We need a double gripper arm for the cam-driven tool changer of a machining centre. It grips the tool in the spindle and the next one in the magazine at the same moment, pulls both out, turns them round and puts them back. Machine builders and their service people will fit it as a complete unit, about 300 a year. It's a mid-priced product: a dropped tool costs far more than the arm, but nobody pays for show.

Tools are ISO 12164 HSK-A63, 460 mm between centres, up to 8 kg each, with up to 8 N m of tilt at the gripper groove. The spindle's face is 18 mm behind the middle of that groove, and the arm swings across it. The drive has a solid, plain 40 mm h6 shaft, and we must be able to set the arm at any angle on it. It swings the arm 90 degrees onto the tools, strokes 110 mm and does the half turn in 0.5 s, peaking at 11 rad/s and 68 rad/s². It can give 80 N m. At the home end of the stroke, a flat ring face on the drive housing, 100 to 120 mm across, stands 22 mm behind the groove's middle. The arm may touch it. The shaft stands 65 mm out of that face.

Keep the arm under 7.5 kg, inside a 600 mm turning circle, and within 85 mm in front of the groove's middle, so that it misses the cover at full stroke. A power cut must never drop a tool. Expect coolant and chips all day. When the gripping surfaces wear, or somebody crashes it, service should replace those and keep the rest.

**Design reasoning**

**What the half turn does to a tool**

Each tool turns at a radius of 230 mm. At 11 rad/s it pulls outward with 8 × 0.23 × 11² ≈ 220 N, and at 68 rad/s² it pushes sideways with 8 × 0.23 × 68 ≈ 125 N. Weight adds 80 N. With the 8 N m of tilt as well, I estimate 420 N toward the open side of the gripper, still to be tested.

Two tools have 2 × 8 × 0.23² = 0.85 kg m² about the shaft. The arm adds about 0.1, so the half turn needs 0.95 × 68 ≈ 65 N m.

X runs along the arm, Y across it and Z along the shaft, from the middle of the front face. Apart from the rating plate, both ends are alike after a half turn.

**Holding a tool without power**

1. **A fixed hook and a sprung plunger.** The swing carries each holder sideways into an open hook, and a plunger closes the mouth behind it. Powered jaws would need a feed through a solid shaft and could let go when it fails.

2. **A light spring, with a separate lock.** A spring alone would have to resist about 1,000 N along the plunger. Swinging off two holders would then take 2 × 0.23 m × 1,000 N × tan(27° + 8.5°) ≈ 330 N m, and the drive has 80. So the spring only presses the tool toward its hook, with 63 to 81 N along the plunger, and a lock pin blocks the plunger during the exchange. With the tool seated, release takes 2 × 0.23 × 65 × 0.71 ≈ 21 N m; bush friction makes it about 24.

3. **The stroke works the lock.** The housing's ring face presses both lock pins in by 11 mm at home. As the arm strokes out, springs of 29 to 51 N push them behind the plungers. A power cut leaves them locked.

4. **A cone takes out the play.** A plain pin needs clearance, so the tool would rattle. The pin's head has a 5° cone that lands on the plunger's tail rod 3.4 mm before the pin's stop. It takes up 0.3 mm of tolerance or wear either way, and locks itself from a friction of 0.045.

**The plunger's nose**

5. **18 mm off centre.** The nose ends up 15 mm to the mouth side of the tool's centre, so it presses the holder into the hook as well as outward. On the centre line it would only push outward.

6. **Faces at 27°.** The 420 N becomes 420 / tan 27° ≈ 824 N along the plunger; I design for 1,000 N. At 20° it would be 1,150 N. At 45° release would need about 40 N m before bush friction.

7. **7 mm of travel.** A holder pushes the nose back by about 4.8 mm as it passes. The 22 mm shank and 20 mm rear journal run in two PTFE-lined bushes that span 72 mm. An 8 mm dowel in a side notch stops the travel both ways and keeps the nose from turning.

**Aluminium between the tools, steel at the groove**

8. **Three main pieces, not one.** A steel body would weigh 2.8 times as much as the aluminium one and break the mass limit. Aluminium hooks would wear at the groove, and a crash would scrap the whole arm. So the body is 7075-T6, 346 × 100 × 38 mm, with a 42CrMo4 claw let into each end.

9. **Claws.** The rib has a 29 mm tip radius, a 3.7 mm tip and 30° flanks. Its tongue near the mouth is 5.5 mm thick. There, 1,220 N in the arm's plane and 370 N along the tool act 7 mm above the root and give about 46 + 36 = 82 MPa. Tripled for the notch at the root's 0.5 mm radius, that is 246 MPa, against at least 650 MPa of yield and some 400 MPa of bending fatigue strength for tempered 42CrMo4. Two M8 screws clamp each tang between the slot's cheeks, and two 8 mm dowels locate it.

10. **Keys.** A separate hardened key, 15.46 mm wide, enters the holder's 16 mm slot and keeps the tool's angle. Its flanks taper, because the slot arrives askew on the swing's arc.

11. **Depth.** The claws' middle plane is 21 mm behind the front, which leaves the body's back 17 mm behind the groove's middle and 1 mm clear of the spindle. Nothing stands out of the back there. The lock pins' feelers and their wipers' lips do, but they stay within 61 mm of the shaft's axis.

**Gripping a plain shaft**

12. **A taper locking assembly, 40 × 53 mm.** It allows any angle and needs no key. It is rated at 900 N m against the 80 that the drive can give. Tightening it can close the lock bores by up to 0.025 mm, so the lock pins have 0.07 mm of play.

**Coolant and chips**

13. Wipers close the plunger and feeler bores. A sintered breather in each long edge lets the moving pieces draw air without sucking coolant past the wipers. The arm has no cable, hose or sensor.

**Making 300 a year**

Forging or casting tools would not pay at 300 bodies and 600 claws, so the pieces are cut from stock.

- Body: milled from plate and anodised. Hub, lock and dowel bores and both claw slots are cut in one set-up. A 125 mm disc cutter makes the slots, so they end in an arc.
- Claws: milled from tempered flat bar, ribs induction hardened, faces and rib flanks ground, then phosphated.
- Keys, plungers, tail rods, lock pins: 16MnCr5, milled or turned, case hardened, ground where they fit or run.
- Spring cups: turned from brass bar, flanges milled.
- Springs: coiled with closed ends. Rating plate: laser cut and anodised.
- Bought: locking assembly, bushes, wipers, breathers, dowels, screws, spring pins, studs.

**Assembly and service**

1. Press bushes, wipers and breathers into the body.
2. Pin each tail rod into its plunger, add the spring, slide them in and press in the stop pin from the back. It enters only with the nose the right way round.
3. Drop in the lock pins, cones greased.
4. Screw the keys to the claws, slide the claws in, drive the dowels and tighten the screws.
5. Fix the rating plate, then the lock springs and cups.
6. Insert the locking assembly. On the machine, push it home, set the arm's height and angle and tighten its eight screws crosswise to 17 N m.

With a tool gripped and the arm stroked out, a feeler stands about 12.6 mm out of the back on a new claw. Change the claw once it stands its full 16 mm out: the cone has then followed 0.3 mm of wear and can follow no more.

To change a claw, remove two screws and draw two dowels by their threads. The body stays on the shaft.

**Check against the brief**

- HSK-A63 at 460 mm: met by the layout; rib and key to be gauged with a holder.
- 8 kg and 8 N m of tilt in a 0.5 s half turn: not shown; the seating has to be worked out, then all of it tested.
- Drive torque of 80 N m: 65 for the half turn, about 24 for release and about 73 for release with dry noses, all calculated; to be tested, dry release above all, as its friction is a guess.
- Any angle on a plain 40 mm shaft: met.
- Ring face and 65 mm of shaft: met; the feelers land 50.6 to 58.5 mm from the axis, on a ring from 50 to 60, and the hub ends 1.5 mm short of the shaft's end.
- Spindle face: 1 mm clear with the claws level with the groove's middle; to be checked when the arm is set on its shaft.
- Mass under 7.5 kg: estimated at 6.3 kg, to be weighed.
- Turning circle of 600 mm: met, 543 mm.
- 85 mm in front of the groove: met, 76 mm at the spring cups.
- No drop in a power cut: not yet met. Springs apply the lock, but nothing shows that a claw at its wear limit still holds; to be tested under load, with new claws and worn ones.
- Coolant and chips: to be tested.
- Replaceable gripping surfaces: met for wear; claws, keys and plungers all come off. Not shown for a crash: whether the claw bends before the body's slot and dowel bores give has to be worked out.
- Mid-range price: not costed.

Trade-offs to watch:

- Nothing ensures that the noses stay wetted or greased. If they run dry, springs that press a seated tool with 93 N could need about 105 N m to release it, more than the drive has. So the plunger springs are wound from 1.8 mm wire and press with 65 N, for 105 × 65 / 93 ≈ 73 N m. With only 7 N m to spare on a guessed friction, dry release has to be measured.
- Where the weight pulls toward the mouth, that spring can't seat 8 kg: it gives 65 × tan 27° ≈ 33 N against 80. Whether the lock's cone then presses the tool home has to be worked out before release, and tested; if it doesn't, the lock springs must be stronger.
- I estimate the locked mouth at only 1.5 mm narrower than the holder, so claw wear has a limit, the 0.3 mm that the cone can follow. A claw worn that far must still hold the design load, 1,000 × tan 27° ≈ 510 N toward the mouth, and a loading trial has to show whether it does. If not, the nose must reach further round the holder, and how far it can do so before release needs more than 80 N m has to be worked out.
- For the first 7.6 mm of the stroke the cone has not landed and the spring alone presses on the tool, whose taper is still in its socket.
- The key bears only near the rim of the flange slot.
- The wiper seat leaves 3 mm of aluminium at the back.

The model below has neither a nose with that longer reach nor stronger lock springs. I'm holding its release until the worn claw and the seating are settled, because it can drop a tool.

design.py (build123d, millimetres) builds the pieces and their assembly, and ends with product, the parts list, where each made piece names the folder of its shop programs. Its other words: bodies: what moves as one, the first standing still; joins: how the copies of a body hold; joints: a tree, each at 0 in the pose drawn; after: joints that move first; holds_by: the pair that keeps a setting, or hand, or load; stops: copies that meet at the end of a range; springs: their two ends; order: each copy with the way it comes from, and how far; show: about six seconds of the product at work; stands: false if it is held, hung or bolted down; mounted: what a wall, door or bench holds; comes_out: pulls right out; part_of: the larger machine; carries: the load of its use; yearly: how many are made in a year; spec: the ratings, loads, sizes and flows of such a product; turn: leaves its place by turning; tools: tool points with their payload.

FILE: design.py
"""Double gripper arm of a cam-driven tool changer, for holders at 460 centres.

Arm coordinates: X along the arm, Y across it, Z along the shaft, from the middle of the front face.
The sizes are those of the +X end; the other end is the same after a half turn.
"""
from math import atan2, degrees, hypot, radians, sqrt, tan

from build123d import *


# Fits: the clearance comes off the shaft
RUN_FIT = 0.04
PRESS_FIT = 0.06
LEAD_IN, SMALL_LEAD_IN = 0.5, 0.3
RAMP_L, RAMP_H = 2, 0.7  # leads a shank past a wiper's lip and into a lined bush
ROOT_R = 0.5  # inside corners of hardened pieces

# Threads: pitch, clearance hole, head diameter, head height, key size (ISO 4762)
PITCH = {3: 0.5, 5: 0.8, 6: 1, 8: 1.25}
CLEAR = {3: 3.4, 5: 5.5, 6: 6.6, 8: 9}
CAP_HEAD = {3: (5.5, 3, 2.5), 5: (8.5, 5, 4), 6: (10, 6, 5), 8: (13, 8, 6)}
LOW_HEAD = (13, 5, 5)  # DIN 7984 M8

# The changer
REACH = 230
SHAFT_D = 40  # the drive's plain shaft, 40 h6
TOOL_KG = 8
GRIP_Z = -21  # middle plane of claws and plungers

# Body
BODY_L, BODY_W, BODY_T = 346, 100, 38  # the back clears the spindle's face by 1: on ISO 12164 HSK-A63 that lies 18 from the groove
END_X, EDGE_Y = BODY_L / 2, BODY_W / 2
BODY_BEVEL = 16
BODY_EDGE = 0.7
STEP_X, STEP_DEPTH = 144, 3
GAUGE_X, GAUGE_Y = 79, 37.5  # four empty M5 holes
GAUGE_M = 5
BLIND_THREAD, BLIND_DRILL = 9.5, 11.9  # all M5 holes; the drill's point stays clear of the claw slot
HUB_BORE_D, HUB_BORE_DEPTH = 53, 35.5  # H8 seat of a 40 x 53 locking assembly
HUB_RECESS_D, HUB_RECESS_DEPTH = 60, 2.5
LIP_D = SHAFT_D + 0.2
SLOT_W, SLOT_FLOOR_Y = 15, -6
SLOT_R, SLOT_CENTRE_X = 62.5, 130  # run-out of the disc cutter
SLOT_CENTRE_Y = SLOT_FLOOR_Y - SLOT_R
SLOT_END_X = SLOT_CENTRE_X - sqrt(SLOT_R**2 - (EDGE_Y + SLOT_CENTRE_Y) ** 2)
SLOT_MOUTH_R, SLOT_MOUTH_DEPTH = 1, 0.9  # the lead-in round the slot's mouth
CLAW_M, CLAW_SCREW_L = 8, 30
INNER_SCREW, OUTER_SCREW = (123.5, -17.5), (164, -41)
CLAW_CBORE_D, CLAW_SEAT_Z = 15, -8
DOWELS = [(92.5, OUTER_SCREW[1]), (OUTER_SCREW[0], INNER_SCREW[1])]
DOWEL_D, DOWEL_L, DOWEL_TOPS = 8, 35, (-1, -STEP_DEPTH)
DOWEL_OVER = 0.01  # m6
DOWEL_DRILL = DOWEL_D - 0.2
DOWEL_TIGHT, DOWEL_SLIP = DOWEL_D - 0.03, DOWEL_D + 0.05  # reamed: pressed in both cheeks, a slip fit in the tang

# Claw, from the tool's centre. The rib fits the 60 degree gripper groove of ISO 12164 HSK-A63.
TANG_FIT = 0.08  # anodising and phosphate leave 0.06 of it
CLAW_T = SLOT_W - TANG_FIT
RIB_R, RIB_W, RIB_FLANK = 29, 3.7, 30
FLANK_R = RIB_R + (CLAW_T - RIB_W) / 2 / tan(radians(RIB_FLANK))
MOUTH_Y, MOUTH_R = 0, 4
BACK_Y, BACK_X, BACK_R, KNEE_X = -60, 34, 9, -46
TIP_X, TIP_Y = 41, -17
TONGUE_Y, TONGUE_T = -11, 5.5  # thicker than the rib's tip, so the flanks bear right up to the mouth
RELIEF, INSIDE_R = 25, 6.5  # square relief in the rib between key and tip
TANG_GAP = 0.2
CORNER_HOLE_D = 3

# Key: enters the 16 mm flange slot of ISO 12164 HSK-A63, with 0.27 a side
KEY_SEAT_W, KEY_SEAT_Y = 15.5, -35
KEY_W, KEY_L, KEY_H = KEY_SEAT_W - RUN_FIT, 13, 7.5
KEY_TAPER, KEY_TAPER_H = 20, 3  # the slot arrives 7.5 degrees askew; both flanks are tapered, so the key fits either way round
KEY_M, KEY_SCREW_L, KEY_CBORE_D, KEY_CBORE_DEPTH = 3, 10, 6.5, 3.4
KEY_THREAD, KEY_DRILL = 7, 9

# Plunger, along X from the body's end face
PLUNGER_Y, PLUNGER_D = 18, 22
PLUNGER_TRAVEL = 7  # a holder needs 5 to pass the nose
JOURNAL_D, JOURNAL_X, PLUNGER_BACK = 20, -48, -77  # rear journal: the plunger is guided over 72
SHANK_RAMP_L = 3  # the cone from journal to shank opens the wiper's lip
HEAD_X, HEAD_W, HEAD_T = 13, 26, 15  # a block with a square back shoulder
NECK_X, NECK_D = 9.5, 20  # it stays outside the wiper's lip at full travel
NOSE_X, NOSE_Y, NOSE_ANGLE, NOSE_R, NOSE_EDGE = 30, -3, 27, 2, 1
SEATED_LIFT = 0.55  # a seated 63 mm flange holds the plunger so far off its stop
POCKET_D, POCKET_X = 16, -46  # spring pocket
SOCKET_D, SOCKET_DEPTH, SOCKET_POINT = 8, 20, 1.4
CROSS_PIN_D, CROSS_PIN_L, CROSS_PIN_AT = 3, 20, 10  # from the pocket's floor
VENT_D, VENT_X = 3, -51  # vents the room between the bushes

# Stop pin: a dowel from the back, held at both ends, that lies in a notch in the claw's side of the plunger
STOP_X, STOP_L, STOP_SUNK = 136.5, 30, 0.5
STOP_REAM, STOP_DRILL = 31, 32  # depths from the back
NOTCH_FLOOR, NOTCH_PLAY = 6, 0.1
NOTCH_X, NOTCH_L = STOP_X - END_X + PLUNGER_TRAVEL / 2, PLUNGER_TRAVEL + DOWEL_D + DOWEL_OVER
STOP_Y = PLUNGER_Y - NOTCH_FLOOR - NOTCH_PLAY - DOWEL_D / 2

# Plunger bore: H7 seats of two ISO 3547 bushes, 22 x 25 and 20 x 23
WIPER_D, WIPER_L, WIPER_LIP = 28, 5, 2  # seat of a 22 x 28 x 5/7 wiper, with a wall of 3 to the back
BUSH_D, REAR_BUSH_D, BUSH_L = 25, 23, 20
BUSH_X, REAR_BUSH_X = END_X - WIPER_L - BUSH_L, END_X + PLUNGER_BACK
SHANK_ROOM_D, JOURNAL_ROOM_D = REAR_BUSH_D + 2 * SMALL_LEAD_IN, JOURNAL_D + 1
JOURNAL_ROOM_X = REAR_BUSH_X - PLUNGER_TRAVEL - 1
SPRING_SEAT_X, FUNNEL_L = 72, 1.5  # a drill's point leads the spring into its seat
BREATHER_X, BREATHER_D = 76, 6  # in the long edge: plunger and lock pin breathe here, not through their wipers
BREATHER_L, BREATHER_DEPTH, AIRWAY_D = 6, 12, 3
BREATHER_DRILL, BREATHER_REAM = BREATHER_D - 0.2, BREATHER_DEPTH - 0.5  # drill size and reamed depth

# Lock pin, along Z from the underside of its head. It is round all over, so it works whichever way it is turned.
LOCK_X = 51.5
LOCK_Z = -26.5  # on its stop
LOCK_D, LOCK_HEAD_L = 24, 20.5
LOCK_FIT = 0.07  # the tightened hub closes the bore by up to 0.025
FEELER_D, FEELER_L, FEELER_DOME = 8, 27.5, 0.5  # the end that the drive presses; the rod has room beside it
LOCK_TRAVEL, LOCK_OPEN = 12, 11  # the drive's nose presses it 11; the plunger is free from 9.5
STEM_D, STEM_L = 8.5, 14  # guides the spring
LOCK_VENTS = [(0, 8), (0, -8)]  # through the head, so that the cup traps neither air nor coolant
WEDGE_L, WEDGE_ANGLE = 10, 5  # the head's cone blocks the rod, and locks itself from a friction of 0.045
WEDGE_SLOPE = tan(radians(WEDGE_ANGLE))
LOCK_R, FEELER_R = (LOCK_D - LOCK_FIT) / 2, (FEELER_D - RUN_FIT) / 2
WEDGE_R = LOCK_R - WEDGE_L * WEDGE_SLOPE
LOCK_GAP = 0.25  # behind an empty plunger
LOCK_BITE = (SEATED_LIFT - LOCK_GAP) / WEDGE_SLOPE  # with a tool the cone lands on the rod 3.4 short of the stop: it takes up 0.3 either way

# Lock bore: H7 seats of two ISO 3547 bushes, 24 x 27 and 8 x 10 with a flange, and of an 8 x 14 x 3.5/5 wiper in the back
LOCK_BUSH_D, LOCK_BUSH_L, LOCK_BUSH_Z = 27, 15, -16.5
FEELER_BUSH_D, FEELER_BUSH_L, FEELER_FLANGE_D, FEELER_FLANGE_T = 10, 7.5, 15, 1
LOCK_ROOM_D, LOCK_FLOOR_Z = LOCK_D + 1, LOCK_Z - FEELER_FLANGE_T
LOCK_WIPER_D, LOCK_WIPER_L, LOCK_WIPER_LIP = 14, 3.5, 1.5

# Tail rod, along X from its shoulder. It is round all over, and is pinned either way round.
ROD_D, ROD_HOLE_D, SPIGOT_L = 10, 10, 17
ROD_X = END_X + POCKET_X
ROD_L = round(ROD_X - LOCK_X - WEDGE_R - (GRIP_Z - LOCK_Z) * WEDGE_SLOPE - LOCK_GAP, 2)
ROD_TIP_D, ROD_TIP_L = 8, 17  # its end is coned to lie along the wedge
ROD_CROWN = (ROD_TIP_D / 2 - LEAD_IN) * WEDGE_SLOPE

# Spring cup, along Z from the front face; its -X side looks at the hub
CUP_D, CUP_H, CUP_FLANGE_D, CUP_FLANGE_T = 25, 55, 45, 8
CUP_EDGE, CUP_ROOT_R = 0.7, 1
CUP_M, CUP_SCREW_L, CUP_SCREW_R = 5, 16, 18
CUP_DISTANCE, CUP_ANGLE = hypot(LOCK_X, PLUNGER_Y), degrees(atan2(PLUNGER_Y, LOCK_X))
SCALLOP_R = 38.5  # clears the hub's ring
PILOT_L, PILOT_EDGE = 1.3, 0.4  # centres it in the lock bush's seat
CUP_BORE_D, CUP_SPRING_D, CUP_FLOOR_Z = 24.5, 13, 52
LOCK_SEAT_Z = LOCK_Z + LOCK_HEAD_L
CUP_STEP_Z = LOCK_SEAT_Z + LOCK_TRAVEL

# Springs: 63 to 81 N on a plunger, so that the drive can release dry noses; 29 to 51 N on a lock pin
PLUNGER_SPRING = {"wire": 1.8, "outer": 15, "active_coils": 18, "free_length": 79.5, "fitted_length": ROD_X - SPRING_SEAT_X}
LOCK_SPRING = {"wire": 1.4, "outer": 12, "active_coils": 18, "free_length": 74, "fitted_length": CUP_FLOOR_Z - LOCK_SEAT_Z}

# Locking assembly 40 x 53, along Z from the back of the outer ring's flange
HUB_D, HUB_RING_T, HUB_FLANGE_T = 75, 12, 6
HUB_GAP = 2
HUB_FACE = HUB_RING_T + HUB_GAP + HUB_FLANGE_T
HUB_SLEEVE_L, CONE_SMALL_D, CONE_LARGE_D = 35, 42.5, 50
SPACER_D, SPACER_BORE, SPACER_T = 58, 53.5, 3  # leaves the sleeve room to open
HUB_M, HUB_SCREW_L, HUB_SCREWS, HUB_JACKS, HUB_PCD = 6, 18, 8, 4, 62
HUB_SLIT_W, HUB_SLIT_ANGLE = 1.5, 231
HUB_OUT = 17
HUB_Z = SPACER_T - HUB_RECESS_DEPTH + HUB_OUT

# Rating plate
PLATE_AT, PLATE_L, PLATE_W, PLATE_T, PLATE_R = (110, 11.5), 60, 40, 0.8, 1
STUD_D, STUD_L, STUD_INSET, STUD_CLEAR = 2, 5, 3.5, 2.2
STUD_DRILL = 5.5

# Patterns
ENDS = [Rot(0, 0, 0), Rot(0, 0, 180)]
CUP_PLACE = Pos(LOCK_X, PLUNGER_Y) * Rot(0, 0, CUP_ANGLE)
CUP_HOLES = [(0, CUP_SCREW_R), (0, -CUP_SCREW_R)]
CUP_SCREWS = [tuple((CUP_PLACE * Pos(*hole)).position)[:2] for hole in CUP_HOLES]
GAUGE_HOLES = [(GAUGE_X, GAUGE_Y), (GAUGE_X, -GAUGE_Y)]
PLATE_HOLES = [(i * (PLATE_L / 2 - STUD_INSET), j * (PLATE_W / 2 - STUD_INSET)) for i, j in ((-1, -1), (1, -1), (1, 1), (-1, 1))]
STUDS = [(PLATE_AT[0] + x, PLATE_AT[1] + y) for x, y in PLATE_HOLES]
HUB_SCREW_HOLES = [tuple(p.position)[:2] for p in PolarLocations(HUB_PCD / 2, HUB_SCREWS, 180 / HUB_SCREWS)]
HUB_JACK_HOLES = [tuple(p.position)[:2] for p in PolarLocations(HUB_PCD / 2, HUB_JACKS, 180 / HUB_JACKS)]

ALONG_X, ALONG_Y, BACKWARD = Rot(0, 90, 0), Rot(-90, 0, 0), Rot(180, 0, 0)
UP = (Align.CENTER, Align.CENTER, Align.MIN)
DOWN = (Align.CENTER, Align.CENTER, Align.MAX)


def both(points):
    """The points of one end, and their twins at the other."""
    return [*points, *[(-x, -y) for x, y in points]]


def turned(points, axis=Axis.Z, mode=Mode.ADD, roots=()):
    """Revolves a half section: (radius, z) about Z, or (x, radius) about X. The corners in roots are rounded."""
    with BuildSketch(Plane.XZ) as half:
        Polygon(*points, align=None)
        if roots:
            fillet(corners(half, *roots), ROOT_R)
    return revolve(half.sketch, axis, mode=mode)


def corners(sketch, *points):
    """The vertices of a sketch that lie nearest to these points."""
    return [sketch.vertices().sort_by_distance((*point, 0))[0] for point in points]


def body_outline():
    with BuildSketch() as outline:
        Polygon(*both([(END_X, -EDGE_Y), (END_X, EDGE_Y - BODY_BEVEL), (END_X - BODY_BEVEL, EDGE_Y)]), align=None)
    return outline.sketch


def plunger_bore():
    """Rod hole, spring seat, both bush seats and the wiper seat, about X."""
    rear_mouth, wiper_floor = REAR_BUSH_X + BUSH_L, END_X - WIPER_L
    with BuildPart() as bore:
        turned([(LOCK_X, 0), (LOCK_X, ROD_HOLE_D / 2), (SPRING_SEAT_X, ROD_HOLE_D / 2), (SPRING_SEAT_X, POCKET_D / 2),
                (JOURNAL_ROOM_X - FUNNEL_L, POCKET_D / 2), (JOURNAL_ROOM_X, JOURNAL_ROOM_D / 2), (REAR_BUSH_X, JOURNAL_ROOM_D / 2),
                (REAR_BUSH_X, REAR_BUSH_D / 2), (rear_mouth, REAR_BUSH_D / 2), (rear_mouth + SMALL_LEAD_IN, SHANK_ROOM_D / 2),
                (BUSH_X, SHANK_ROOM_D / 2), (BUSH_X, BUSH_D / 2), (wiper_floor - LEAD_IN, BUSH_D / 2),
                (wiper_floor, BUSH_D / 2 + LEAD_IN), (wiper_floor, WIPER_D / 2),
                (END_X - LEAD_IN, WIPER_D / 2), (END_X, WIPER_D / 2 + LEAD_IN), (END_X, 0)], Axis.X)
    return bore.part


def claw_slot():
    with BuildPart() as slot:
        with BuildSketch(Plane.XY.offset(GRIP_Z)):
            SlotCenterPoint((END_X, SLOT_CENTRE_Y), (SLOT_CENTRE_X, SLOT_CENTRE_Y), 2 * SLOT_R)
        extrude(amount=SLOT_W / 2, both=True)

        # Lead-in for the tang
        with BuildSketch(Plane((SLOT_END_X - LEAD_IN, -EDGE_Y, GRIP_Z), x_dir=(1, 0, 0), z_dir=(0, 1, 0))):
            RectangleRounded(END_X, SLOT_W + 2 * LEAD_IN, SLOT_MOUTH_R, align=(Align.MIN, Align.CENTER))
        extrude(amount=SLOT_MOUTH_DEPTH, taper=45)
    return slot.part


def mouth(d, edge=LEAD_IN):
    """The lead-in of a hole that goes down from the current locations."""
    Cone(d / 2 - edge, d / 2 + edge, 2 * edge, align=DOWN, mode=Mode.SUBTRACT)


def tapped(m, thread, drill):
    """A blind tapped hole that goes down from the current locations."""
    Cylinder(m / 2, thread, align=DOWN, mode=Mode.SUBTRACT)
    Cylinder((m - PITCH[m]) / 2, drill, align=DOWN, mode=Mode.SUBTRACT)


def make_body():
    bore, slot = plunger_bore(), claw_slot()
    with BuildPart() as body:
        extrude(body_outline(), amount=-BODY_T)
        with Locations(*both([(END_X, 0)])):
            Box(2 * (END_X - STEP_X), BODY_W, STEP_DEPTH, align=DOWN, mode=Mode.SUBTRACT)
        levels = body.edges().group_by(Axis.Z)
        chamfer(levels[0] + levels[-1], BODY_EDGE)

        # Hub seat; the lip at the back clears the shaft and keeps chips out
        turned([(0, 0), (HUB_RECESS_D / 2 + LEAD_IN, 0), (HUB_RECESS_D / 2, -LEAD_IN), (HUB_RECESS_D / 2, -HUB_RECESS_DEPTH),
                (HUB_BORE_D / 2 + LEAD_IN, -HUB_RECESS_DEPTH), (HUB_BORE_D / 2, -HUB_RECESS_DEPTH - LEAD_IN),
                (HUB_BORE_D / 2, -HUB_BORE_DEPTH), (LIP_D / 2, -HUB_BORE_DEPTH), (LIP_D / 2, LEAD_IN - BODY_T),
                (LIP_D / 2 + LEAD_IN, -BODY_T), (0, -BODY_T)], mode=Mode.SUBTRACT)

        # Claw slots and plunger bores
        for end in ENDS:
            add(end * slot, mode=Mode.SUBTRACT)
            add(end * Pos(0, PLUNGER_Y, GRIP_Z) * bore, mode=Mode.SUBTRACT)

        # Breathers, in the long edges
        with Locations(*[end * Pos(BREATHER_X, EDGE_Y, GRIP_Z) * ALONG_Y for end in ENDS]):
            Cylinder(BREATHER_D / 2, BREATHER_REAM, align=DOWN, mode=Mode.SUBTRACT)
            Cylinder(BREATHER_DRILL / 2, BREATHER_DEPTH, align=DOWN, mode=Mode.SUBTRACT)
            Cylinder(AIRWAY_D / 2, EDGE_Y - PLUNGER_Y, align=DOWN, mode=Mode.SUBTRACT)
            mouth(BREATHER_D, SMALL_LEAD_IN)

        # Stop pins, from the back
        with Locations(*[end * Pos(STOP_X, STOP_Y, -BODY_T) * BACKWARD for end in ENDS]):
            Cylinder(DOWEL_TIGHT / 2, STOP_REAM, align=DOWN, mode=Mode.SUBTRACT)
            Cylinder(DOWEL_DRILL / 2, STOP_DRILL, align=DOWN, mode=Mode.SUBTRACT)
            mouth(DOWEL_D)

        # The claw screws pass the front cheek and are tapped in the rear one
        with Locations(*both([INNER_SCREW, OUTER_SCREW])):
            Cylinder(CLAW_CBORE_D / 2, -CLAW_SEAT_Z, align=DOWN, mode=Mode.SUBTRACT)
            Cylinder(CLEAR[CLAW_M] / 2, -GRIP_Z, align=DOWN, mode=Mode.SUBTRACT)
            Hole(CLAW_M / 2)
        for dowel, z in zip(DOWELS, (0, -STEP_DEPTH)):
            with Locations(*[(x, y, z) for x, y in both([dowel])]):
                Hole(DOWEL_TIGHT / 2)
                mouth(DOWEL_D)

        # Lock bores: the bushes' seats from the front, the wiper's from the back
        with Locations(*both([(LOCK_X, PLUNGER_Y)])):
            Cylinder(LOCK_BUSH_D / 2, -LOCK_BUSH_Z, align=DOWN, mode=Mode.SUBTRACT)
            CounterBoreHole(FEELER_BUSH_D / 2, LOCK_ROOM_D / 2, -LOCK_FLOOR_Z)
            mouth(LOCK_BUSH_D)
            with Locations((0, 0, LOCK_FLOOR_Z)):
                mouth(FEELER_BUSH_D)
            with Locations(Pos(0, 0, -BODY_T) * BACKWARD):
                Cylinder(LOCK_WIPER_D / 2, LOCK_WIPER_L, align=DOWN, mode=Mode.SUBTRACT)
                mouth(LOCK_WIPER_D)

        # Blind holes in the front
        with Locations(*both(CUP_SCREWS)):
            tapped(CUP_M, BLIND_THREAD, BLIND_DRILL)
        with Locations(*both(GAUGE_HOLES)):
            tapped(GAUGE_M, BLIND_THREAD, BLIND_DRILL)
            mouth(GAUGE_M)
        with Locations(*STUDS):
            Cylinder(STUD_D / 2, STUD_DRILL, align=DOWN, mode=Mode.SUBTRACT)
    return body.part


SHOULDER = (END_X + TANG_GAP - REACH, SLOT_FLOOR_Y - TANG_GAP)  # where the claw steps over the body's end
CLAW_SCREW_HOLES = [(x - REACH, y) for x, y in (INNER_SCREW, OUTER_SCREW)]
CLAW_DOWEL_HOLES = [(x - REACH, y) for x, y in DOWELS]


def claw_outline():
    tang_r, crown_x = SLOT_R - TANG_GAP, SLOT_CENTRE_X - REACH
    tail = (crown_x - sqrt(tang_r**2 - (EDGE_Y + SLOT_CENTRE_Y) ** 2), -EDGE_Y)
    waist = (END_X - REACH, -EDGE_Y)
    with BuildSketch() as outline:
        with BuildLine():
            Polyline(tail, waist, (KNEE_X, BACK_Y), (BACK_X, BACK_Y), (TIP_X, TIP_Y), (TIP_X, MOUTH_Y),
                     (SHOULDER[0], MOUTH_Y), SHOULDER, (crown_x, SHOULDER[1]))
            RadiusArc((crown_x, SHOULDER[1]), tail, -tang_r)
        make_face()
        Circle(RIB_R, mode=Mode.SUBTRACT)
        RectangleRounded(RELIEF, RELIEF, INSIDE_R, align=(Align.MIN, Align.MAX), mode=Mode.SUBTRACT)
        fillet(corners(outline, (-RIB_R, MOUTH_Y), (RIB_R, MOUTH_Y)), MOUTH_R)
        fillet(corners(outline, (BACK_X, BACK_Y)), BACK_R)
        fillet(corners(outline, waist), INSIDE_R)
    return outline.sketch


def make_claw():
    with BuildPart() as claw:
        extrude(claw_outline(), amount=CLAW_T / 2, both=True)
        for side in (1, -1):
            turned([(0, side * RIB_W / 2), (RIB_R, side * RIB_W / 2), (FLANK_R, side * CLAW_T / 2), (0, side * CLAW_T / 2)], mode=Mode.SUBTRACT)

        # Tongue
        with BuildSketch(Plane.YZ):
            with Locations(*[(0, side * (TONGUE_T + CLAW_T) / 2) for side in (1, -1)]):
                RectangleRounded(-2 * TONGUE_Y, CLAW_T, ROOT_R)
        extrude(amount=2 * TIP_X, mode=Mode.SUBTRACT)

        # Key seat
        with BuildSketch():
            RectangleRounded(KEY_SEAT_W, -2 * KEY_SEAT_Y, ROOT_R)
        extrude(amount=CLAW_T, both=True, mode=Mode.SUBTRACT)
        with Locations(Pos(0, KEY_SEAT_Y) * ALONG_Y):
            tapped(KEY_M, KEY_THREAD, KEY_DRILL)

        # Tang
        with Locations(*CLAW_SCREW_HOLES):
            Hole(CLEAR[CLAW_M] / 2)
        with Locations(*CLAW_DOWEL_HOLES):
            Hole(DOWEL_SLIP / 2)
            with Locations((0, 0, CLAW_T / 2)):
                mouth(DOWEL_D)
        with Locations(SHOULDER):
            Hole(CORNER_HOLE_D / 2)
    return claw.part


def make_key():
    half, knee = KEY_W / 2, KEY_H - KEY_TAPER_H
    top = half - KEY_TAPER_H * tan(radians(KEY_TAPER))
    with BuildPart() as key:
        with BuildSketch(Plane.XZ):
            Polygon((half, 0), (half, knee), (top, KEY_H), (-top, KEY_H), (-half, knee), (-half, 0), align=None)
        extrude(amount=KEY_L / 2, both=True)
        chamfer(key.edges().group_by(Axis.Z)[0].filter_by(Axis.Y), LEAD_IN)
        with Locations((0, 0, KEY_H)):
            CounterBoreHole(CLEAR[KEY_M] / 2, KEY_CBORE_D / 2, KEY_CBORE_DEPTH)
        fillet(key.faces().filter_by(Plane.XY).sort_by(Axis.Z)[1].outer_wire().edges(), ROOT_R)
    return key.part


def head_outline():
    """The plunger's head: a ramp that the holder pushes back, and the face that then holds it."""
    slope, half = tan(radians(NOSE_ANGLE)), HEAD_W / 2
    with BuildSketch() as outline:
        Polygon((HEAD_X, -half), (NOSE_X - (half + NOSE_Y) * slope, -half), (NOSE_X, NOSE_Y),
                (NOSE_X - (half - NOSE_Y) * slope, half), (HEAD_X, half), align=None)
        fillet(corners(outline, (NOSE_X, NOSE_Y)), NOSE_R)
    return outline.sketch


def plunger_head():
    """The block, with both edges of its nose chamfered."""
    with BuildPart() as head:
        extrude(head_outline(), amount=HEAD_T / 2, both=True)
        rims = head.faces().filter_by(Plane.XY).edges()
        chamfer([edge for edge in rims if edge.bounding_box().min.X > HEAD_X + NOSE_EDGE], NOSE_EDGE)
    return head.part


def make_plunger():
    r, journal, floor = (PLUNGER_D - RUN_FIT) / 2, (JOURNAL_D - RUN_FIT) / 2, POCKET_X + SOCKET_DEPTH
    head, neck = plunger_head(), [(HEAD_X, NECK_D / 2), (NECK_X, NECK_D / 2)]
    with BuildPart() as plunger:
        turned([(HEAD_X + r, 0), (HEAD_X, r), *neck, (NECK_X, r), (JOURNAL_X + SHANK_RAMP_L, r), (JOURNAL_X, journal),
                (PLUNGER_BACK + RAMP_L, journal), (PLUNGER_BACK, journal - RAMP_H),
                (PLUNGER_BACK, POCKET_D / 2 + LEAD_IN), (PLUNGER_BACK + LEAD_IN, POCKET_D / 2), (POCKET_X, POCKET_D / 2),
                (POCKET_X, SOCKET_D / 2 + LEAD_IN), (POCKET_X + LEAD_IN, SOCKET_D / 2), (floor, SOCKET_D / 2), (floor + SOCKET_POINT, 0)],
               Axis.X, roots=[*neck, (POCKET_X, POCKET_D / 2), (floor, SOCKET_D / 2)])

        # The head's flats end square against the neck
        with BuildSketch(Plane.XZ):
            with Locations(*[(HEAD_X - ROOT_R, side * HEAD_T) for side in (1, -1)]):
                RectangleRounded(HEAD_W, HEAD_T, ROOT_R, align=(Align.MIN, Align.CENTER))
        extrude(amount=HEAD_W, both=True, mode=Mode.SUBTRACT)
        add(head)

        # The notch ends the travel both ways, and keeps the nose from turning
        with BuildSketch():
            with Locations((NOTCH_X, -NOTCH_FLOOR)):
                RectangleRounded(NOTCH_L, PLUNGER_D, DOWEL_D / 2, align=(Align.CENTER, Align.MAX))
        extrude(amount=PLUNGER_D, both=True, mode=Mode.SUBTRACT)
        with Locations((POCKET_X + CROSS_PIN_AT, 0)):
            Hole(CROSS_PIN_D / 2)
        with Locations((VENT_X, 0)):
            Hole(VENT_D / 2)
    return plunger.part


def make_tail_rod():
    r, spigot, tip, neck = ROD_D / 2, (SOCKET_D - RUN_FIT) / 2, ROD_TIP_D / 2, ROD_TIP_L - ROD_L
    with BuildPart() as rod:
        turned([(-ROD_L, 0), (ROD_CROWN - ROD_L, tip - LEAD_IN), (ROD_CROWN + LEAD_IN - ROD_L, tip), (neck, tip), (neck, r - LEAD_IN),
                (neck + LEAD_IN, r), (0, r), (0, spigot), (SPIGOT_L - LEAD_IN, spigot), (SPIGOT_L, spigot - LEAD_IN), (SPIGOT_L, 0)],
               Axis.X, roots=[(neck, tip), (0, spigot)])
        with Locations((CROSS_PIN_AT, 0)):
            Hole(CROSS_PIN_D / 2)
    return rod.part


DOME_R = ((FEELER_R - RAMP_H) ** 2 + FEELER_DOME**2) / (2 * FEELER_DOME)


def make_lock_pin():
    top, rim = LOCK_HEAD_L + STEM_L, (FEELER_R - RAMP_H, FEELER_DOME - FEELER_L)
    with BuildPart() as pin:
        with BuildSketch(Plane.XZ) as half:
            with BuildLine():
                Polyline(rim, (FEELER_R, rim[1] + RAMP_L), (FEELER_R, 0), (WEDGE_R, 0), (LOCK_R, WEDGE_L), (LOCK_R, LOCK_HEAD_L),
                         (STEM_D / 2, LOCK_HEAD_L), (STEM_D / 2, top - 2 * LEAD_IN), (STEM_D / 2 - 2 * LEAD_IN, top), (0, top), (0, -FEELER_L))
                RadiusArc((0, -FEELER_L), rim, -DOME_R)
            make_face()
            chamfer(corners(half, (WEDGE_R, 0), (LOCK_R, LOCK_HEAD_L)), LEAD_IN)
            fillet(corners(half, (FEELER_R, 0), (STEM_D / 2, LOCK_HEAD_L)), ROOT_R)
        revolve(axis=Axis.Z)
        with Locations(*LOCK_VENTS):
            Hole(VENT_D / 2)
    return pin.part


def make_spring_cup():
    pilot, flange, barrel = (LOCK_BUSH_D - RUN_FIT) / 2, CUP_FLANGE_D / 2, CUP_D / 2
    with BuildPart() as cup:
        with BuildSketch(Plane.XZ) as half:
            Polygon((CUP_BORE_D / 2, -PILOT_L), (pilot, -PILOT_L), (pilot, 0), (flange, 0), (flange, CUP_FLANGE_T), (barrel, CUP_FLANGE_T),
                    (barrel, CUP_H), (0, CUP_H), (0, CUP_FLOOR_Z), (CUP_SPRING_D / 2, CUP_FLOOR_Z), (CUP_SPRING_D / 2, CUP_STEP_Z),
                    (CUP_BORE_D / 2, CUP_STEP_Z), align=None)
            chamfer(corners(half, (flange, CUP_FLANGE_T), (barrel, CUP_H)), CUP_EDGE)
            chamfer(corners(half, (pilot, -PILOT_L), (CUP_BORE_D / 2, -PILOT_L), (CUP_SPRING_D / 2, CUP_STEP_Z)), PILOT_EDGE)
            fillet(corners(half, (barrel, CUP_FLANGE_T)), CUP_ROOT_R)
        revolve(axis=Axis.Z)
        with Locations((-CUP_DISTANCE, 0)):
            Hole(SCALLOP_R)
        with Locations(*CUP_HOLES):
            Hole(CLEAR[CUP_M] / 2)
    return cup.part


def make_rating_plate():
    with BuildPart() as plate:
        with BuildSketch():
            RectangleRounded(PLATE_L, PLATE_W, PLATE_R)
            with Locations(*PLATE_HOLES):
                Circle(STUD_CLEAR / 2, mode=Mode.SUBTRACT)
        extrude(amount=PLATE_T)
    return plate.part


def ring(outer, bore, length):
    with BuildPart() as tube:
        Cylinder(outer / 2, length, align=UP)
        Hole(bore / 2)
    return tube.part


def coil(spring):
    return ring(spring["outer"], spring["outer"] - 2 * spring["wire"], spring["fitted_length"])


def make_plunger_spring():
    return coil(PLUNGER_SPRING)


def make_lock_spring():
    return coil(LOCK_SPRING)


# Bought parts

def hub_slit(side):
    Box(HUB_D, HUB_SLIT_W, 4 * HUB_SLEEVE_L, align=(side, Align.CENTER, Align.CENTER), mode=Mode.SUBTRACT)


def make_hub_ring():
    """The locking assembly's outer ring: its sleeve opens in the body's bore."""
    r, sleeve = HUB_D / 2, (HUB_BORE_D - RUN_FIT) / 2
    with BuildPart() as outer:
        turned([(CONE_SMALL_D / 2, -HUB_SLEEVE_L), (sleeve - LEAD_IN, -HUB_SLEEVE_L), (sleeve, LEAD_IN - HUB_SLEEVE_L), (sleeve, 0),
                (r - LEAD_IN, 0), (r, LEAD_IN), (r, HUB_RING_T), (CONE_LARGE_D / 2, HUB_RING_T)])
        with Locations(*HUB_SCREW_HOLES):
            Hole(HUB_M / 2)
        hub_slit(Align.MAX)  # opposite the cone's
    return outer.part


def make_hub_cone():
    """The locking assembly's flanged inner cone: it closes on the shaft, and never stands out of the sleeve."""
    r, bore, back, end = HUB_D / 2, SHAFT_D / 2, HUB_RING_T + HUB_GAP, HUB_GAP - HUB_SLEEVE_L
    small = CONE_SMALL_D + (CONE_LARGE_D - CONE_SMALL_D) * HUB_GAP / (HUB_SLEEVE_L + HUB_RING_T)
    with BuildPart() as inner:
        turned([(bore, end), (small / 2, end), (CONE_LARGE_D / 2, HUB_RING_T), (CONE_LARGE_D / 2, back),
                (r, back), (r, HUB_FACE - LEAD_IN), (r - LEAD_IN, HUB_FACE), (bore + LEAD_IN, HUB_FACE), (bore, HUB_FACE - LEAD_IN)])
        with Locations(*HUB_SCREW_HOLES):
            Hole(CLEAR[HUB_M] / 2)
        with Locations(*HUB_JACK_HOLES):
            Hole(HUB_M / 2)
        hub_slit(Align.MIN)
    return inner.part


def make_cap_screw(m, length, head=None):
    d, height, key = head or CAP_HEAD[m]
    tip, edge = min(0.12 * m, 0.6), m / 10
    with BuildPart() as screw:
        turned([(0, -length), (m / 2 - tip, -length), (m / 2, tip - length), (m / 2, 0), (d / 2, 0), (d / 2, height - edge), (d / 2 - edge, height), (0, height)])
        with BuildSketch(Plane.XY.offset(height)):
            RegularPolygon(key / 2, 6, major_radius=False)
        extrude(amount=-0.55 * height, mode=Mode.SUBTRACT)
    return screw.part


def make_bush(bore, seat, length, flange=None, edge=0.3):
    # Wrapped from strip; its butt joint is left out
    inner, outer = bore / 2, (seat + PRESS_FIT) / 2
    with BuildPart() as bush:
        turned([(0, 0), (outer - edge, 0), (outer, 2 * edge), (outer, length), (0, length)])
        if flange:
            with Locations((0, 0, length)):
                Cylinder(flange[0] / 2, flange[1], align=DOWN)
        turned([(0, 0), (inner, 0), (inner, length - LEAD_IN), (inner + LEAD_IN, length), (0, length)], mode=Mode.SUBTRACT)
    return bush.part


def make_breather(edge=0.7):
    # Porous all through; it is drawn solid
    with BuildPart() as plug:
        Cylinder((BREATHER_D + PRESS_FIT) / 2, BREATHER_L, align=UP)
        chamfer(plug.edges().filter_by(GeomType.CIRCLE), edge)
    return plug.part


def make_dowel(length, m=5, thread=8, drill=12):
    with BuildPart() as dowel:
        Cylinder((DOWEL_D + DOWEL_OVER) / 2, length, align=DOWN)
        chamfer(dowel.edges().filter_by(GeomType.CIRCLE), LEAD_IN)
        tapped(m, thread, drill)
    return dowel.part


def make_spring_pin(wall=0.6, slit=0.5):
    # 3.4 across when free; drawn as squeezed into its hole
    with BuildPart() as pin:
        Cylinder(CROSS_PIN_D / 2, CROSS_PIN_L)
        chamfer(pin.edges().filter_by(GeomType.CIRCLE), wall / 2)
        Hole(CROSS_PIN_D / 2 - wall)
        Box(CROSS_PIN_D, slit, CROSS_PIN_L, align=(Align.MIN, Align.CENTER, Align.CENTER), mode=Mode.SUBTRACT)
    return pin.part


def make_wiper(rod, seat, length, proud, squeeze=0.25, case_over=0.08):
    """As sold: the lip is smaller than its rod, and the steel case larger than its seat."""
    lip, heel, r = rod / 2 - squeeze, rod / 2 + LEAD_IN, (seat + case_over) / 2
    with BuildPart() as wiper:
        turned([(heel, -length), (r - LEAD_IN, -length), (r, LEAD_IN - length), (r, 0), (r - 2 * LEAD_IN, 0),
                (heel + LEAD_IN, proud), (lip, proud), (heel, 0)])
    return wiper.part


def make_drive_stud(head_d=3.6, head_h=1.3):
    # Three swaged ridges on the shank grip the hole; it is drawn plain
    with BuildPart() as stud:
        Cylinder(head_d / 2, head_h, align=UP)
        fillet(stud.edges().sort_by(Axis.Z)[-1], 0.9 * head_h)
        Cylinder(STUD_D / 2, STUD_L, align=DOWN)
    return stud.part


ARM = Location((0, 0, -BACK_Y), (90, 0, 0))
SIDES = [ARM * end for end in ENDS]
HUB = ARM * Pos(0, 0, HUB_Z) * Rot(0, 0, HUB_SLIT_ANGLE)
KEY_PLACE = Pos(REACH, KEY_SEAT_Y, GRIP_Z) * ALONG_Y


def on_plunger(x):
    return Pos(x, PLUNGER_Y, GRIP_Z)


def on_lock(z):
    return Pos(LOCK_X, PLUNGER_Y, z)

if __name__ == "__main__":
    claw, key, plunger, tail_rod = make_claw(), make_key(), make_plunger(), make_tail_rod()
    lock_pin, cup, plunger_spring, lock_spring = make_lock_pin(), make_spring_cup(), make_plunger_spring(), make_lock_spring()
    claw_screw, low_screw = make_cap_screw(CLAW_M, CLAW_SCREW_L), make_cap_screw(CLAW_M, CLAW_SCREW_L, LOW_HEAD)
    key_screw, cup_screw, hub_screw = make_cap_screw(KEY_M, KEY_SCREW_L), make_cap_screw(CUP_M, CUP_SCREW_L), make_cap_screw(HUB_M, HUB_SCREW_L)
    dowel, stop_pin, spring_pin, stud = make_dowel(DOWEL_L), make_dowel(STOP_L), make_spring_pin(), make_drive_stud()
    bush, rear_bush = make_bush(PLUNGER_D, BUSH_D, BUSH_L), make_bush(JOURNAL_D, REAR_BUSH_D, BUSH_L)
    lock_bush = make_bush(LOCK_D, LOCK_BUSH_D, LOCK_BUSH_L)
    feeler_bush = make_bush(FEELER_D, FEELER_BUSH_D, FEELER_BUSH_L, (FEELER_FLANGE_D, FEELER_FLANGE_T))
    wiper, lock_wiper = make_wiper(PLUNGER_D, WIPER_D, WIPER_L, WIPER_LIP), make_wiper(FEELER_D, LOCK_WIPER_D, LOCK_WIPER_L, LOCK_WIPER_LIP)
    breather, spacer = make_breather(), ring(SPACER_D, SPACER_BORE, SPACER_T)
    assembly = Compound(children=[
        ARM * make_body(),  # Body-1
        *[side * Pos(REACH, 0, GRIP_Z) * claw for side in SIDES],  # Claw
        *[side * KEY_PLACE * key for side in SIDES],  # Key
        *[side * KEY_PLACE * Pos(0, 0, KEY_H - KEY_CBORE_DEPTH) * key_screw for side in SIDES],  # Key screw
        *[side * Pos(*INNER_SCREW, CLAW_SEAT_Z) * claw_screw for side in SIDES],  # Inner claw screw
        *[side * Pos(*OUTER_SCREW, CLAW_SEAT_Z) * low_screw for side in SIDES],  # Outer claw screw
        *[side * Pos(*at, z) * dowel for side in SIDES for at, z in zip(DOWELS, DOWEL_TOPS)],  # Dowel
        *[side * on_plunger(BUSH_X) * ALONG_X * bush for side in SIDES],  # Guide bush
        *[side * on_plunger(REAR_BUSH_X) * ALONG_X * rear_bush for side in SIDES],  # Rear bush
        *[side * on_plunger(END_X) * ALONG_X * wiper for side in SIDES],  # Wiper
        *[side * on_plunger(END_X) * plunger for side in SIDES],  # Plunger
        *[side * on_plunger(ROD_X) * tail_rod for side in SIDES],  # Tail rod
        *[side * on_plunger(ROD_X + CROSS_PIN_AT) * spring_pin for side in SIDES],  # Cross pin
        *[side * on_plunger(SPRING_SEAT_X) * ALONG_X * plunger_spring for side in SIDES],  # Plunger spring
        *[side * Pos(STOP_X, STOP_Y, STOP_SUNK - BODY_T) * BACKWARD * stop_pin for side in SIDES],  # Stop pin
        *[side * Pos(BREATHER_X, EDGE_Y - BREATHER_DEPTH, GRIP_Z) * ALONG_Y * breather for side in SIDES],  # Breather
        *[side * on_lock(LOCK_BUSH_Z) * lock_bush for side in SIDES],  # Lock bush
        *[side * on_lock(LOCK_Z - FEELER_BUSH_L) * feeler_bush for side in SIDES],  # Feeler bush
        *[side * on_lock(-BODY_T) * BACKWARD * lock_wiper for side in SIDES],  # Lock wiper
        *[side * on_lock(LOCK_Z) * lock_pin for side in SIDES],  # Lock pin
        *[side * on_lock(LOCK_SEAT_Z) * lock_spring for side in SIDES],  # Lock spring
        *[side * CUP_PLACE * cup for side in SIDES],  # Spring cup
        *[side * Pos(x, y, CUP_FLANGE_T) * cup_screw for side in SIDES for x, y in CUP_SCREWS],  # Cup screw
        HUB * make_hub_ring(),  # Hub ring-1
        HUB * make_hub_cone(),  # Hub cone-1
        HUB * Pos(0, 0, -SPACER_T) * spacer,  # Hub spacer-1
        *[HUB * Pos(x, y, HUB_FACE) * hub_screw for x, y in HUB_SCREW_HOLES],  # Hub screw
        ARM * Pos(*PLATE_AT) * make_rating_plate(),  # Rating plate-1
        *[ARM * Pos(x, y, PLATE_T) * stud for x, y in STUDS],  # Drive stud
    ])


def point(place):
    return [round(v, 3) for v in place.position]


def copies(name, count=2):
    return [f"{name}-{n + 1}" for n in range(count)]


def thread(male, m, start, end, at=(0, 0)):
    return {"male": male, "d": m, "pitch": PITCH[m], "from": [*at, start], "to": [*at, end]}


def lined_bush(bore, seat, length, kind="bush"):
    return {"bought": f"ISO 3547 wrapped {kind} {bore} x {seat} x {length}, bronze, PTFE-lined", "material": "phosphor bronze", "finish": "bronze"}


def cased_wiper(rod, seat, length, proud):
    return {"bought": f"rod wiper {rod} x {seat} x {length}/{length + proud:g}, polyurethane in a steel case", "material": "TPU", "finish": "#1b2540 plastic"}


def pull_dowel(length):
    return {"bought": f"ISO 8735 hardened pull dowel {DOWEL_D} m6 x {length}", "material": "steel", "finish": "blackened steel"}


def pair(name, value):
    return {f"{name} {n}": value for n, _, _ in GRIPPERS}


GRIPPERS = [(1, SIDES[0], 1), (2, SIDES[1], -1)]  # number, place, and the way it points along x
FRONT, BACK = [0, -1, 0], [0, 1, 0]
LOCKING_SET = "taper locking assembly 40 x 53, self-centring, 8 x M6, 900 N m"
HUB_COPIES = ["Hub ring-1", "Hub cone-1", "Hub spacer-1", *copies("Hub screw", HUB_SCREWS)]
PRESSED_PAIRS = ["Guide bush", "Rear bush", "Lock bush", "Feeler bush", "Wiper", "Lock wiper", "Stop pin", "Breather"]
PASSING = 5  # a holder pushes the plunger back so far as it passes the nose
HUB_TURN = 150
# An 8 kg tool in a half turn of 0.5 s pulls 220 N outward and 125 N sideways. With its weight and 8 N m of tilt,
# 420 N urge it toward the mouth, which it spreads with 1000 N.
OUTWARD_N, SIDEWAYS_N, TILT_N, SPREAD_N = 220, 125, 290, 1000

product = {
    "name": "Tool changer double gripper arm",
    "yearly": 300,
    "part_of": "cam-driven automatic tool changer of a machining centre",
    "stands": False,
    "mounted": ["Body-1"],  # the drive's shaft holds it through the tightened hub
    "pieces": {
        "Body": {"folder": "body", "material": "aluminium 7075-T6", "finish": "#dfe1da anodised aluminium"},
        "Claw": {"folder": "claw", "material": "alloy steel 42CrMo4", "finish": "#8f8b7a phosphated steel"},
        "Key": {"folder": "key", "material": "case-hardening steel 16MnCr5", "finish": "#7d7968 phosphated steel"},
        "Plunger": {"folder": "plunger", "material": "case-hardening steel 16MnCr5", "finish": "#858172 steel"},
        "Tail rod": {"folder": "tail_rod", "material": "case-hardening steel 16MnCr5", "finish": "steel"},
        "Lock pin": {"folder": "lock_pin", "material": "case-hardening steel 16MnCr5", "finish": "blackened steel"},
        "Spring cup": {"folder": "spring_cup", "material": "brass C360", "finish": "brass"},
        "Plunger spring": {"folder": "plunger_spring", "material": "spring steel", "finish": "steel"},
        "Lock spring": {"folder": "lock_spring", "material": "spring steel", "finish": "steel"},
        "Rating plate": {"folder": "rating_plate", "material": "aluminium 5052-H32", "finish": "#3f8fcb anodised aluminium"},
        "Hub ring": {"bought": LOCKING_SET, "material": "steel", "finish": "steel",
                     "threads": [thread(False, HUB_M, HUB_RING_T, 0, at) for at in HUB_SCREW_HOLES]},
        "Hub cone": {"bought": LOCKING_SET, "material": "steel", "finish": "steel",
                     "threads": [thread(False, HUB_M, HUB_FACE, HUB_FACE - HUB_FLANGE_T, at) for at in HUB_JACK_HOLES]},
        "Hub spacer": {"bought": LOCKING_SET, "material": "steel", "finish": "steel"},
        "Hub screw": {"bought": f"ISO4762 M{HUB_M}x{HUB_SCREW_L}", "finish": "blackened steel"},
        "Inner claw screw": {"bought": f"ISO4762 M{CLAW_M}x{CLAW_SCREW_L}", "finish": "blackened steel"},
        "Outer claw screw": {"bought": f"DIN 7984 low-head socket screw M{CLAW_M}x{CLAW_SCREW_L}", "material": "steel", "finish": "blackened steel",
                             "threads": [thread(True, CLAW_M, 0, -CLAW_SCREW_L)]},
        "Cup screw": {"bought": f"ISO4762 M{CUP_M}x{CUP_SCREW_L}", "finish": "blackened steel"},
        "Key screw": {"bought": f"ISO4762 M{KEY_M}x{KEY_SCREW_L}", "finish": "blackened steel"},
        "Dowel": pull_dowel(DOWEL_L),
        "Stop pin": pull_dowel(STOP_L),
        "Cross pin": {"bought": f"ISO 8752 slotted spring pin {CROSS_PIN_D} x {CROSS_PIN_L}", "material": "spring steel", "finish": "blackened steel"},
        "Guide bush": lined_bush(PLUNGER_D, BUSH_D, BUSH_L),
        "Rear bush": lined_bush(JOURNAL_D, REAR_BUSH_D, BUSH_L),
        "Lock bush": lined_bush(LOCK_D, LOCK_BUSH_D, LOCK_BUSH_L),
        "Feeler bush": lined_bush(FEELER_D, FEELER_BUSH_D, FEELER_BUSH_L, "flanged bush"),
        "Wiper": cased_wiper(PLUNGER_D, WIPER_D, WIPER_L, WIPER_LIP),
        "Lock wiper": cased_wiper(FEELER_D, LOCK_WIPER_D, LOCK_WIPER_L, LOCK_WIPER_LIP),
        "Breather": {"bought": f"press-in breather filter {BREATHER_D} x {BREATHER_L}, porous sintered bronze", "material": "sintered bronze", "finish": "bronze"},
        "Drive stud": {"bought": f"ISO 8746 round-head grooved pin {STUD_D} x {STUD_L}", "material": "steel", "finish": "zinc steel"},
    },
    # The cam box and its shaft belong to the machine: the arm has no motor, cable or board of its own.
    "bodies": {
        "arm": ["Body-1"],
        "hub": HUB_COPIES,
        **{f"plunger {n}": [f"Plunger-{n}", f"Tail rod-{n}", f"Cross pin-{n}"] for n, _, _ in GRIPPERS},
        **{f"lock {n}": [f"Lock pin-{n}"] for n, _, _ in GRIPPERS},
    },
    "joins": [
        *[[copy, "Body-1", "press"] for name in PRESSED_PAIRS for copy in copies(name)],
        *[[copy, "Body-1", "press"] for copy in copies("Dowel", 4) + copies("Drive stud", 4)],
        *[[f"Cross pin-{n}", f"{name}-{n}", "press"] for n, _, _ in GRIPPERS for name in ("Plunger", "Tail rod")],
    ],
    "joints": [
        # Moves at fitting only: pushed home, and turned any way round to time the arm. The ring grips the body
        # only once its eight screws are tightened to 17 N m with the shaft inside
        {"name": "hub", "type": "turn-slide", "on": "arm", "moves": "hub", "at": point(ARM), "axis": BACK,
         "range": {"slide": [HUB_Z - HUB_SLEEVE_L, HUB_OUT], "turn": [-180, 180]}, "comes_out": True, "holds_by": ["Hub ring-1", "Body-1"]},
        *[{"name": f"lock {n}", "type": "slide", "on": "arm", "moves": f"lock {n}", "at": point(side * on_lock(GRIP_Z)), "axis": FRONT,
           "range": [0, LOCK_TRAVEL]} for n, side, _ in GRIPPERS],
        *[{"name": f"plunger {n}", "type": "slide", "on": "arm", "moves": f"plunger {n}", "at": point(side * on_plunger(ROD_X)), "axis": [-way, 0, 0],
           "range": [0, PLUNGER_TRAVEL], "after": {f"lock {n}": LOCK_OPEN}} for n, side, way in GRIPPERS],
    ],
    "stops": [stop for n, _, _ in GRIPPERS for stop in (
        {"joint": f"lock {n}", "at": 0, "between": [f"Lock pin-{n}", f"Feeler bush-{n}"]},
        {"joint": f"lock {n}", "at": LOCK_TRAVEL, "between": [f"Lock pin-{n}", f"Spring cup-{n}"]},
        {"joint": f"plunger {n}", "at": 0, "between": [f"Plunger-{n}", f"Stop pin-{n}"]},
        {"joint": f"plunger {n}", "at": PLUNGER_TRAVEL, "between": [f"Plunger-{n}", f"Stop pin-{n}"]})],
    "springs": [spring for n, side, _ in GRIPPERS for spring in (
        {"copy": f"Plunger spring-{n}", "from": ["arm", point(side * on_plunger(SPRING_SEAT_X))], "to": [f"plunger {n}", point(side * on_plunger(ROD_X))]},
        {"copy": f"Lock spring-{n}", "from": ["arm", point(side * on_lock(CUP_FLOOR_Z))], "to": [f"lock {n}", point(side * on_lock(LOCK_SEAT_Z))]})],
    "tools": [{"on": f"Claw-{n}", "at": point(side * Pos(REACH, 0, GRIP_Z)), "payload_kg": TOOL_KG} for n, side, _ in GRIPPERS],
    "order": [
        {"put": ["Body-1"]},
        *[step for n, _, way in GRIPPERS for step in (
            {"put": [f"Rear bush-{n}"], "from": [way, 0, 0], "travel": 85},
            {"put": [f"Guide bush-{n}"], "from": [way, 0, 0], "travel": 35},
            {"put": [f"Wiper-{n}"], "from": [way, 0, 0], "travel": 15},
            {"put": [f"Feeler bush-{n}"], "from": FRONT, "travel": 45},
            {"put": [f"Lock bush-{n}"], "from": FRONT, "travel": 25},
            {"put": [f"Lock wiper-{n}"], "from": BACK, "travel": 15},
            {"put": [f"Breather-{n}"], "from": [0, 0, way], "travel": 20},
            {"group": f"plunger {n}", "steps": [
                {"put": [f"Plunger-{n}"]},
                {"put": [f"Tail rod-{n}"], "from": [-way, 0, 0], "travel": 55},
                {"put": [f"Cross pin-{n}"], "from": FRONT, "travel": 30},
                {"put": [f"Plunger spring-{n}"], "from": [-way, 0, 0], "travel": 70}]},
            # The stop pin enters with the plunger pushed in anywhere within its travel, and only with the nose the right way round
            {"put": [f"@plunger {n}"], "from": [way, 0, 0], "travel": 130},
            {"put": [f"Stop pin-{n}"], "from": BACK, "travel": 40},
            {"put": [f"Lock pin-{n}"], "from": FRONT, "travel": 60},  # its cone greased
            {"group": f"claw {n}", "steps": [
                {"put": [f"Claw-{n}"]},
                {"put": [f"Key-{n}"], "from": [0, 0, way], "travel": 40},
                {"put": [f"Key screw-{n}"], "from": [0, 0, way], "travel": 45}]},
            {"put": [f"@claw {n}"], "from": [0, 0, -way], "travel": 55})],
        {"put": copies("Dowel", 4), "from": FRONT, "travel": 45},
        {"put": copies("Inner claw screw") + copies("Outer claw screw"), "from": FRONT, "travel": 45},
        {"put": ["Rating plate-1"], "from": FRONT, "travel": 20},
        {"put": copies("Drive stud", 4), "from": FRONT, "travel": 25},
        {"put": copies("Lock spring"), "from": FRONT, "travel": 25},
        {"put": copies("Spring cup"), "from": FRONT, "travel": 60},
        {"put": copies("Cup screw", 4), "from": FRONT, "travel": 65},
        {"group": "hub", "steps": [
            {"put": ["Hub ring-1", "Hub cone-1", "Hub spacer-1"]},
            {"put": copies("Hub screw", HUB_SCREWS), "from": FRONT, "travel": 25}]},
        {"put": ["@hub"], "from": FRONT, "travel": 70},
    ],
    "show": [
        {"move": {"hub.slide": HUB_OUT, "hub.turn": HUB_TURN}, "seconds": 1.2},  # fitted to the shaft
        {"move": pair("lock", LOCK_OPEN), "seconds": 0.6},  # at home the drive's nose presses the lock pins
        {"move": pair("plunger", PASSING), "seconds": 0.7},  # grip swing: the holders ride up the ramps
        {"move": pair("plunger", SEATED_LIFT), "seconds": 0.4},  # the noses press them into the hooks
        {"move": pair("lock", round(LOCK_BITE, 2)), "seconds": 0.7},  # stroke out: the cones block the rods
        {"move": pair("lock", round(LOCK_BITE, 2)), "seconds": 0.5},  # half turn, locked
        {"move": pair("lock", LOCK_OPEN), "seconds": 0.7},  # stroke in
        {"move": pair("plunger", PASSING), "seconds": 0.6},  # return swing: the holders leave the hooks
        {"move": pair("plunger", 0), "seconds": 0.6},
    ],
    "carries": [{"on": [f"Claw-{n}"], "newtons": 10 * TOOL_KG} for n, _, _ in GRIPPERS],
    "spec": {
        "grams": 6300,
        "size": [2 * (REACH + TIP_X), CUP_H - LOCK_Z + FEELER_L, -2 * BACK_Y],
        "loads": [{"on": "Claw-1", "newtons": SPREAD_N + OUTWARD_N, "way": [1, 0, 0], "at": point(ARM * Pos(REACH + RIB_R, -MOUTH_R, GRIP_Z))},
                  {"on": "Claw-1", "newtons": TILT_N + 10 * TOOL_KG, "way": FRONT, "at": point(ARM * Pos(REACH + RIB_R, -MOUTH_R, GRIP_Z))},
                  {"on": "Claw-1", "newtons": SIDEWAYS_N + 10 * TOOL_KG, "way": [0, 0, -1], "at": point(ARM * KEY_PLACE)},
                  {"on": "Plunger-1", "newtons": round(SPREAD_N * tan(radians(NOSE_ANGLE))), "way": [0, 0, 1], "at": point(ARM * on_plunger(END_X + NOSE_X) * Pos(0, NOSE_Y))},
                  {"on": "Lock pin-1", "newtons": SPREAD_N, "way": [-1, 0, 0], "at": point(ARM * on_plunger(ROD_X - ROD_L))}],
    },
}
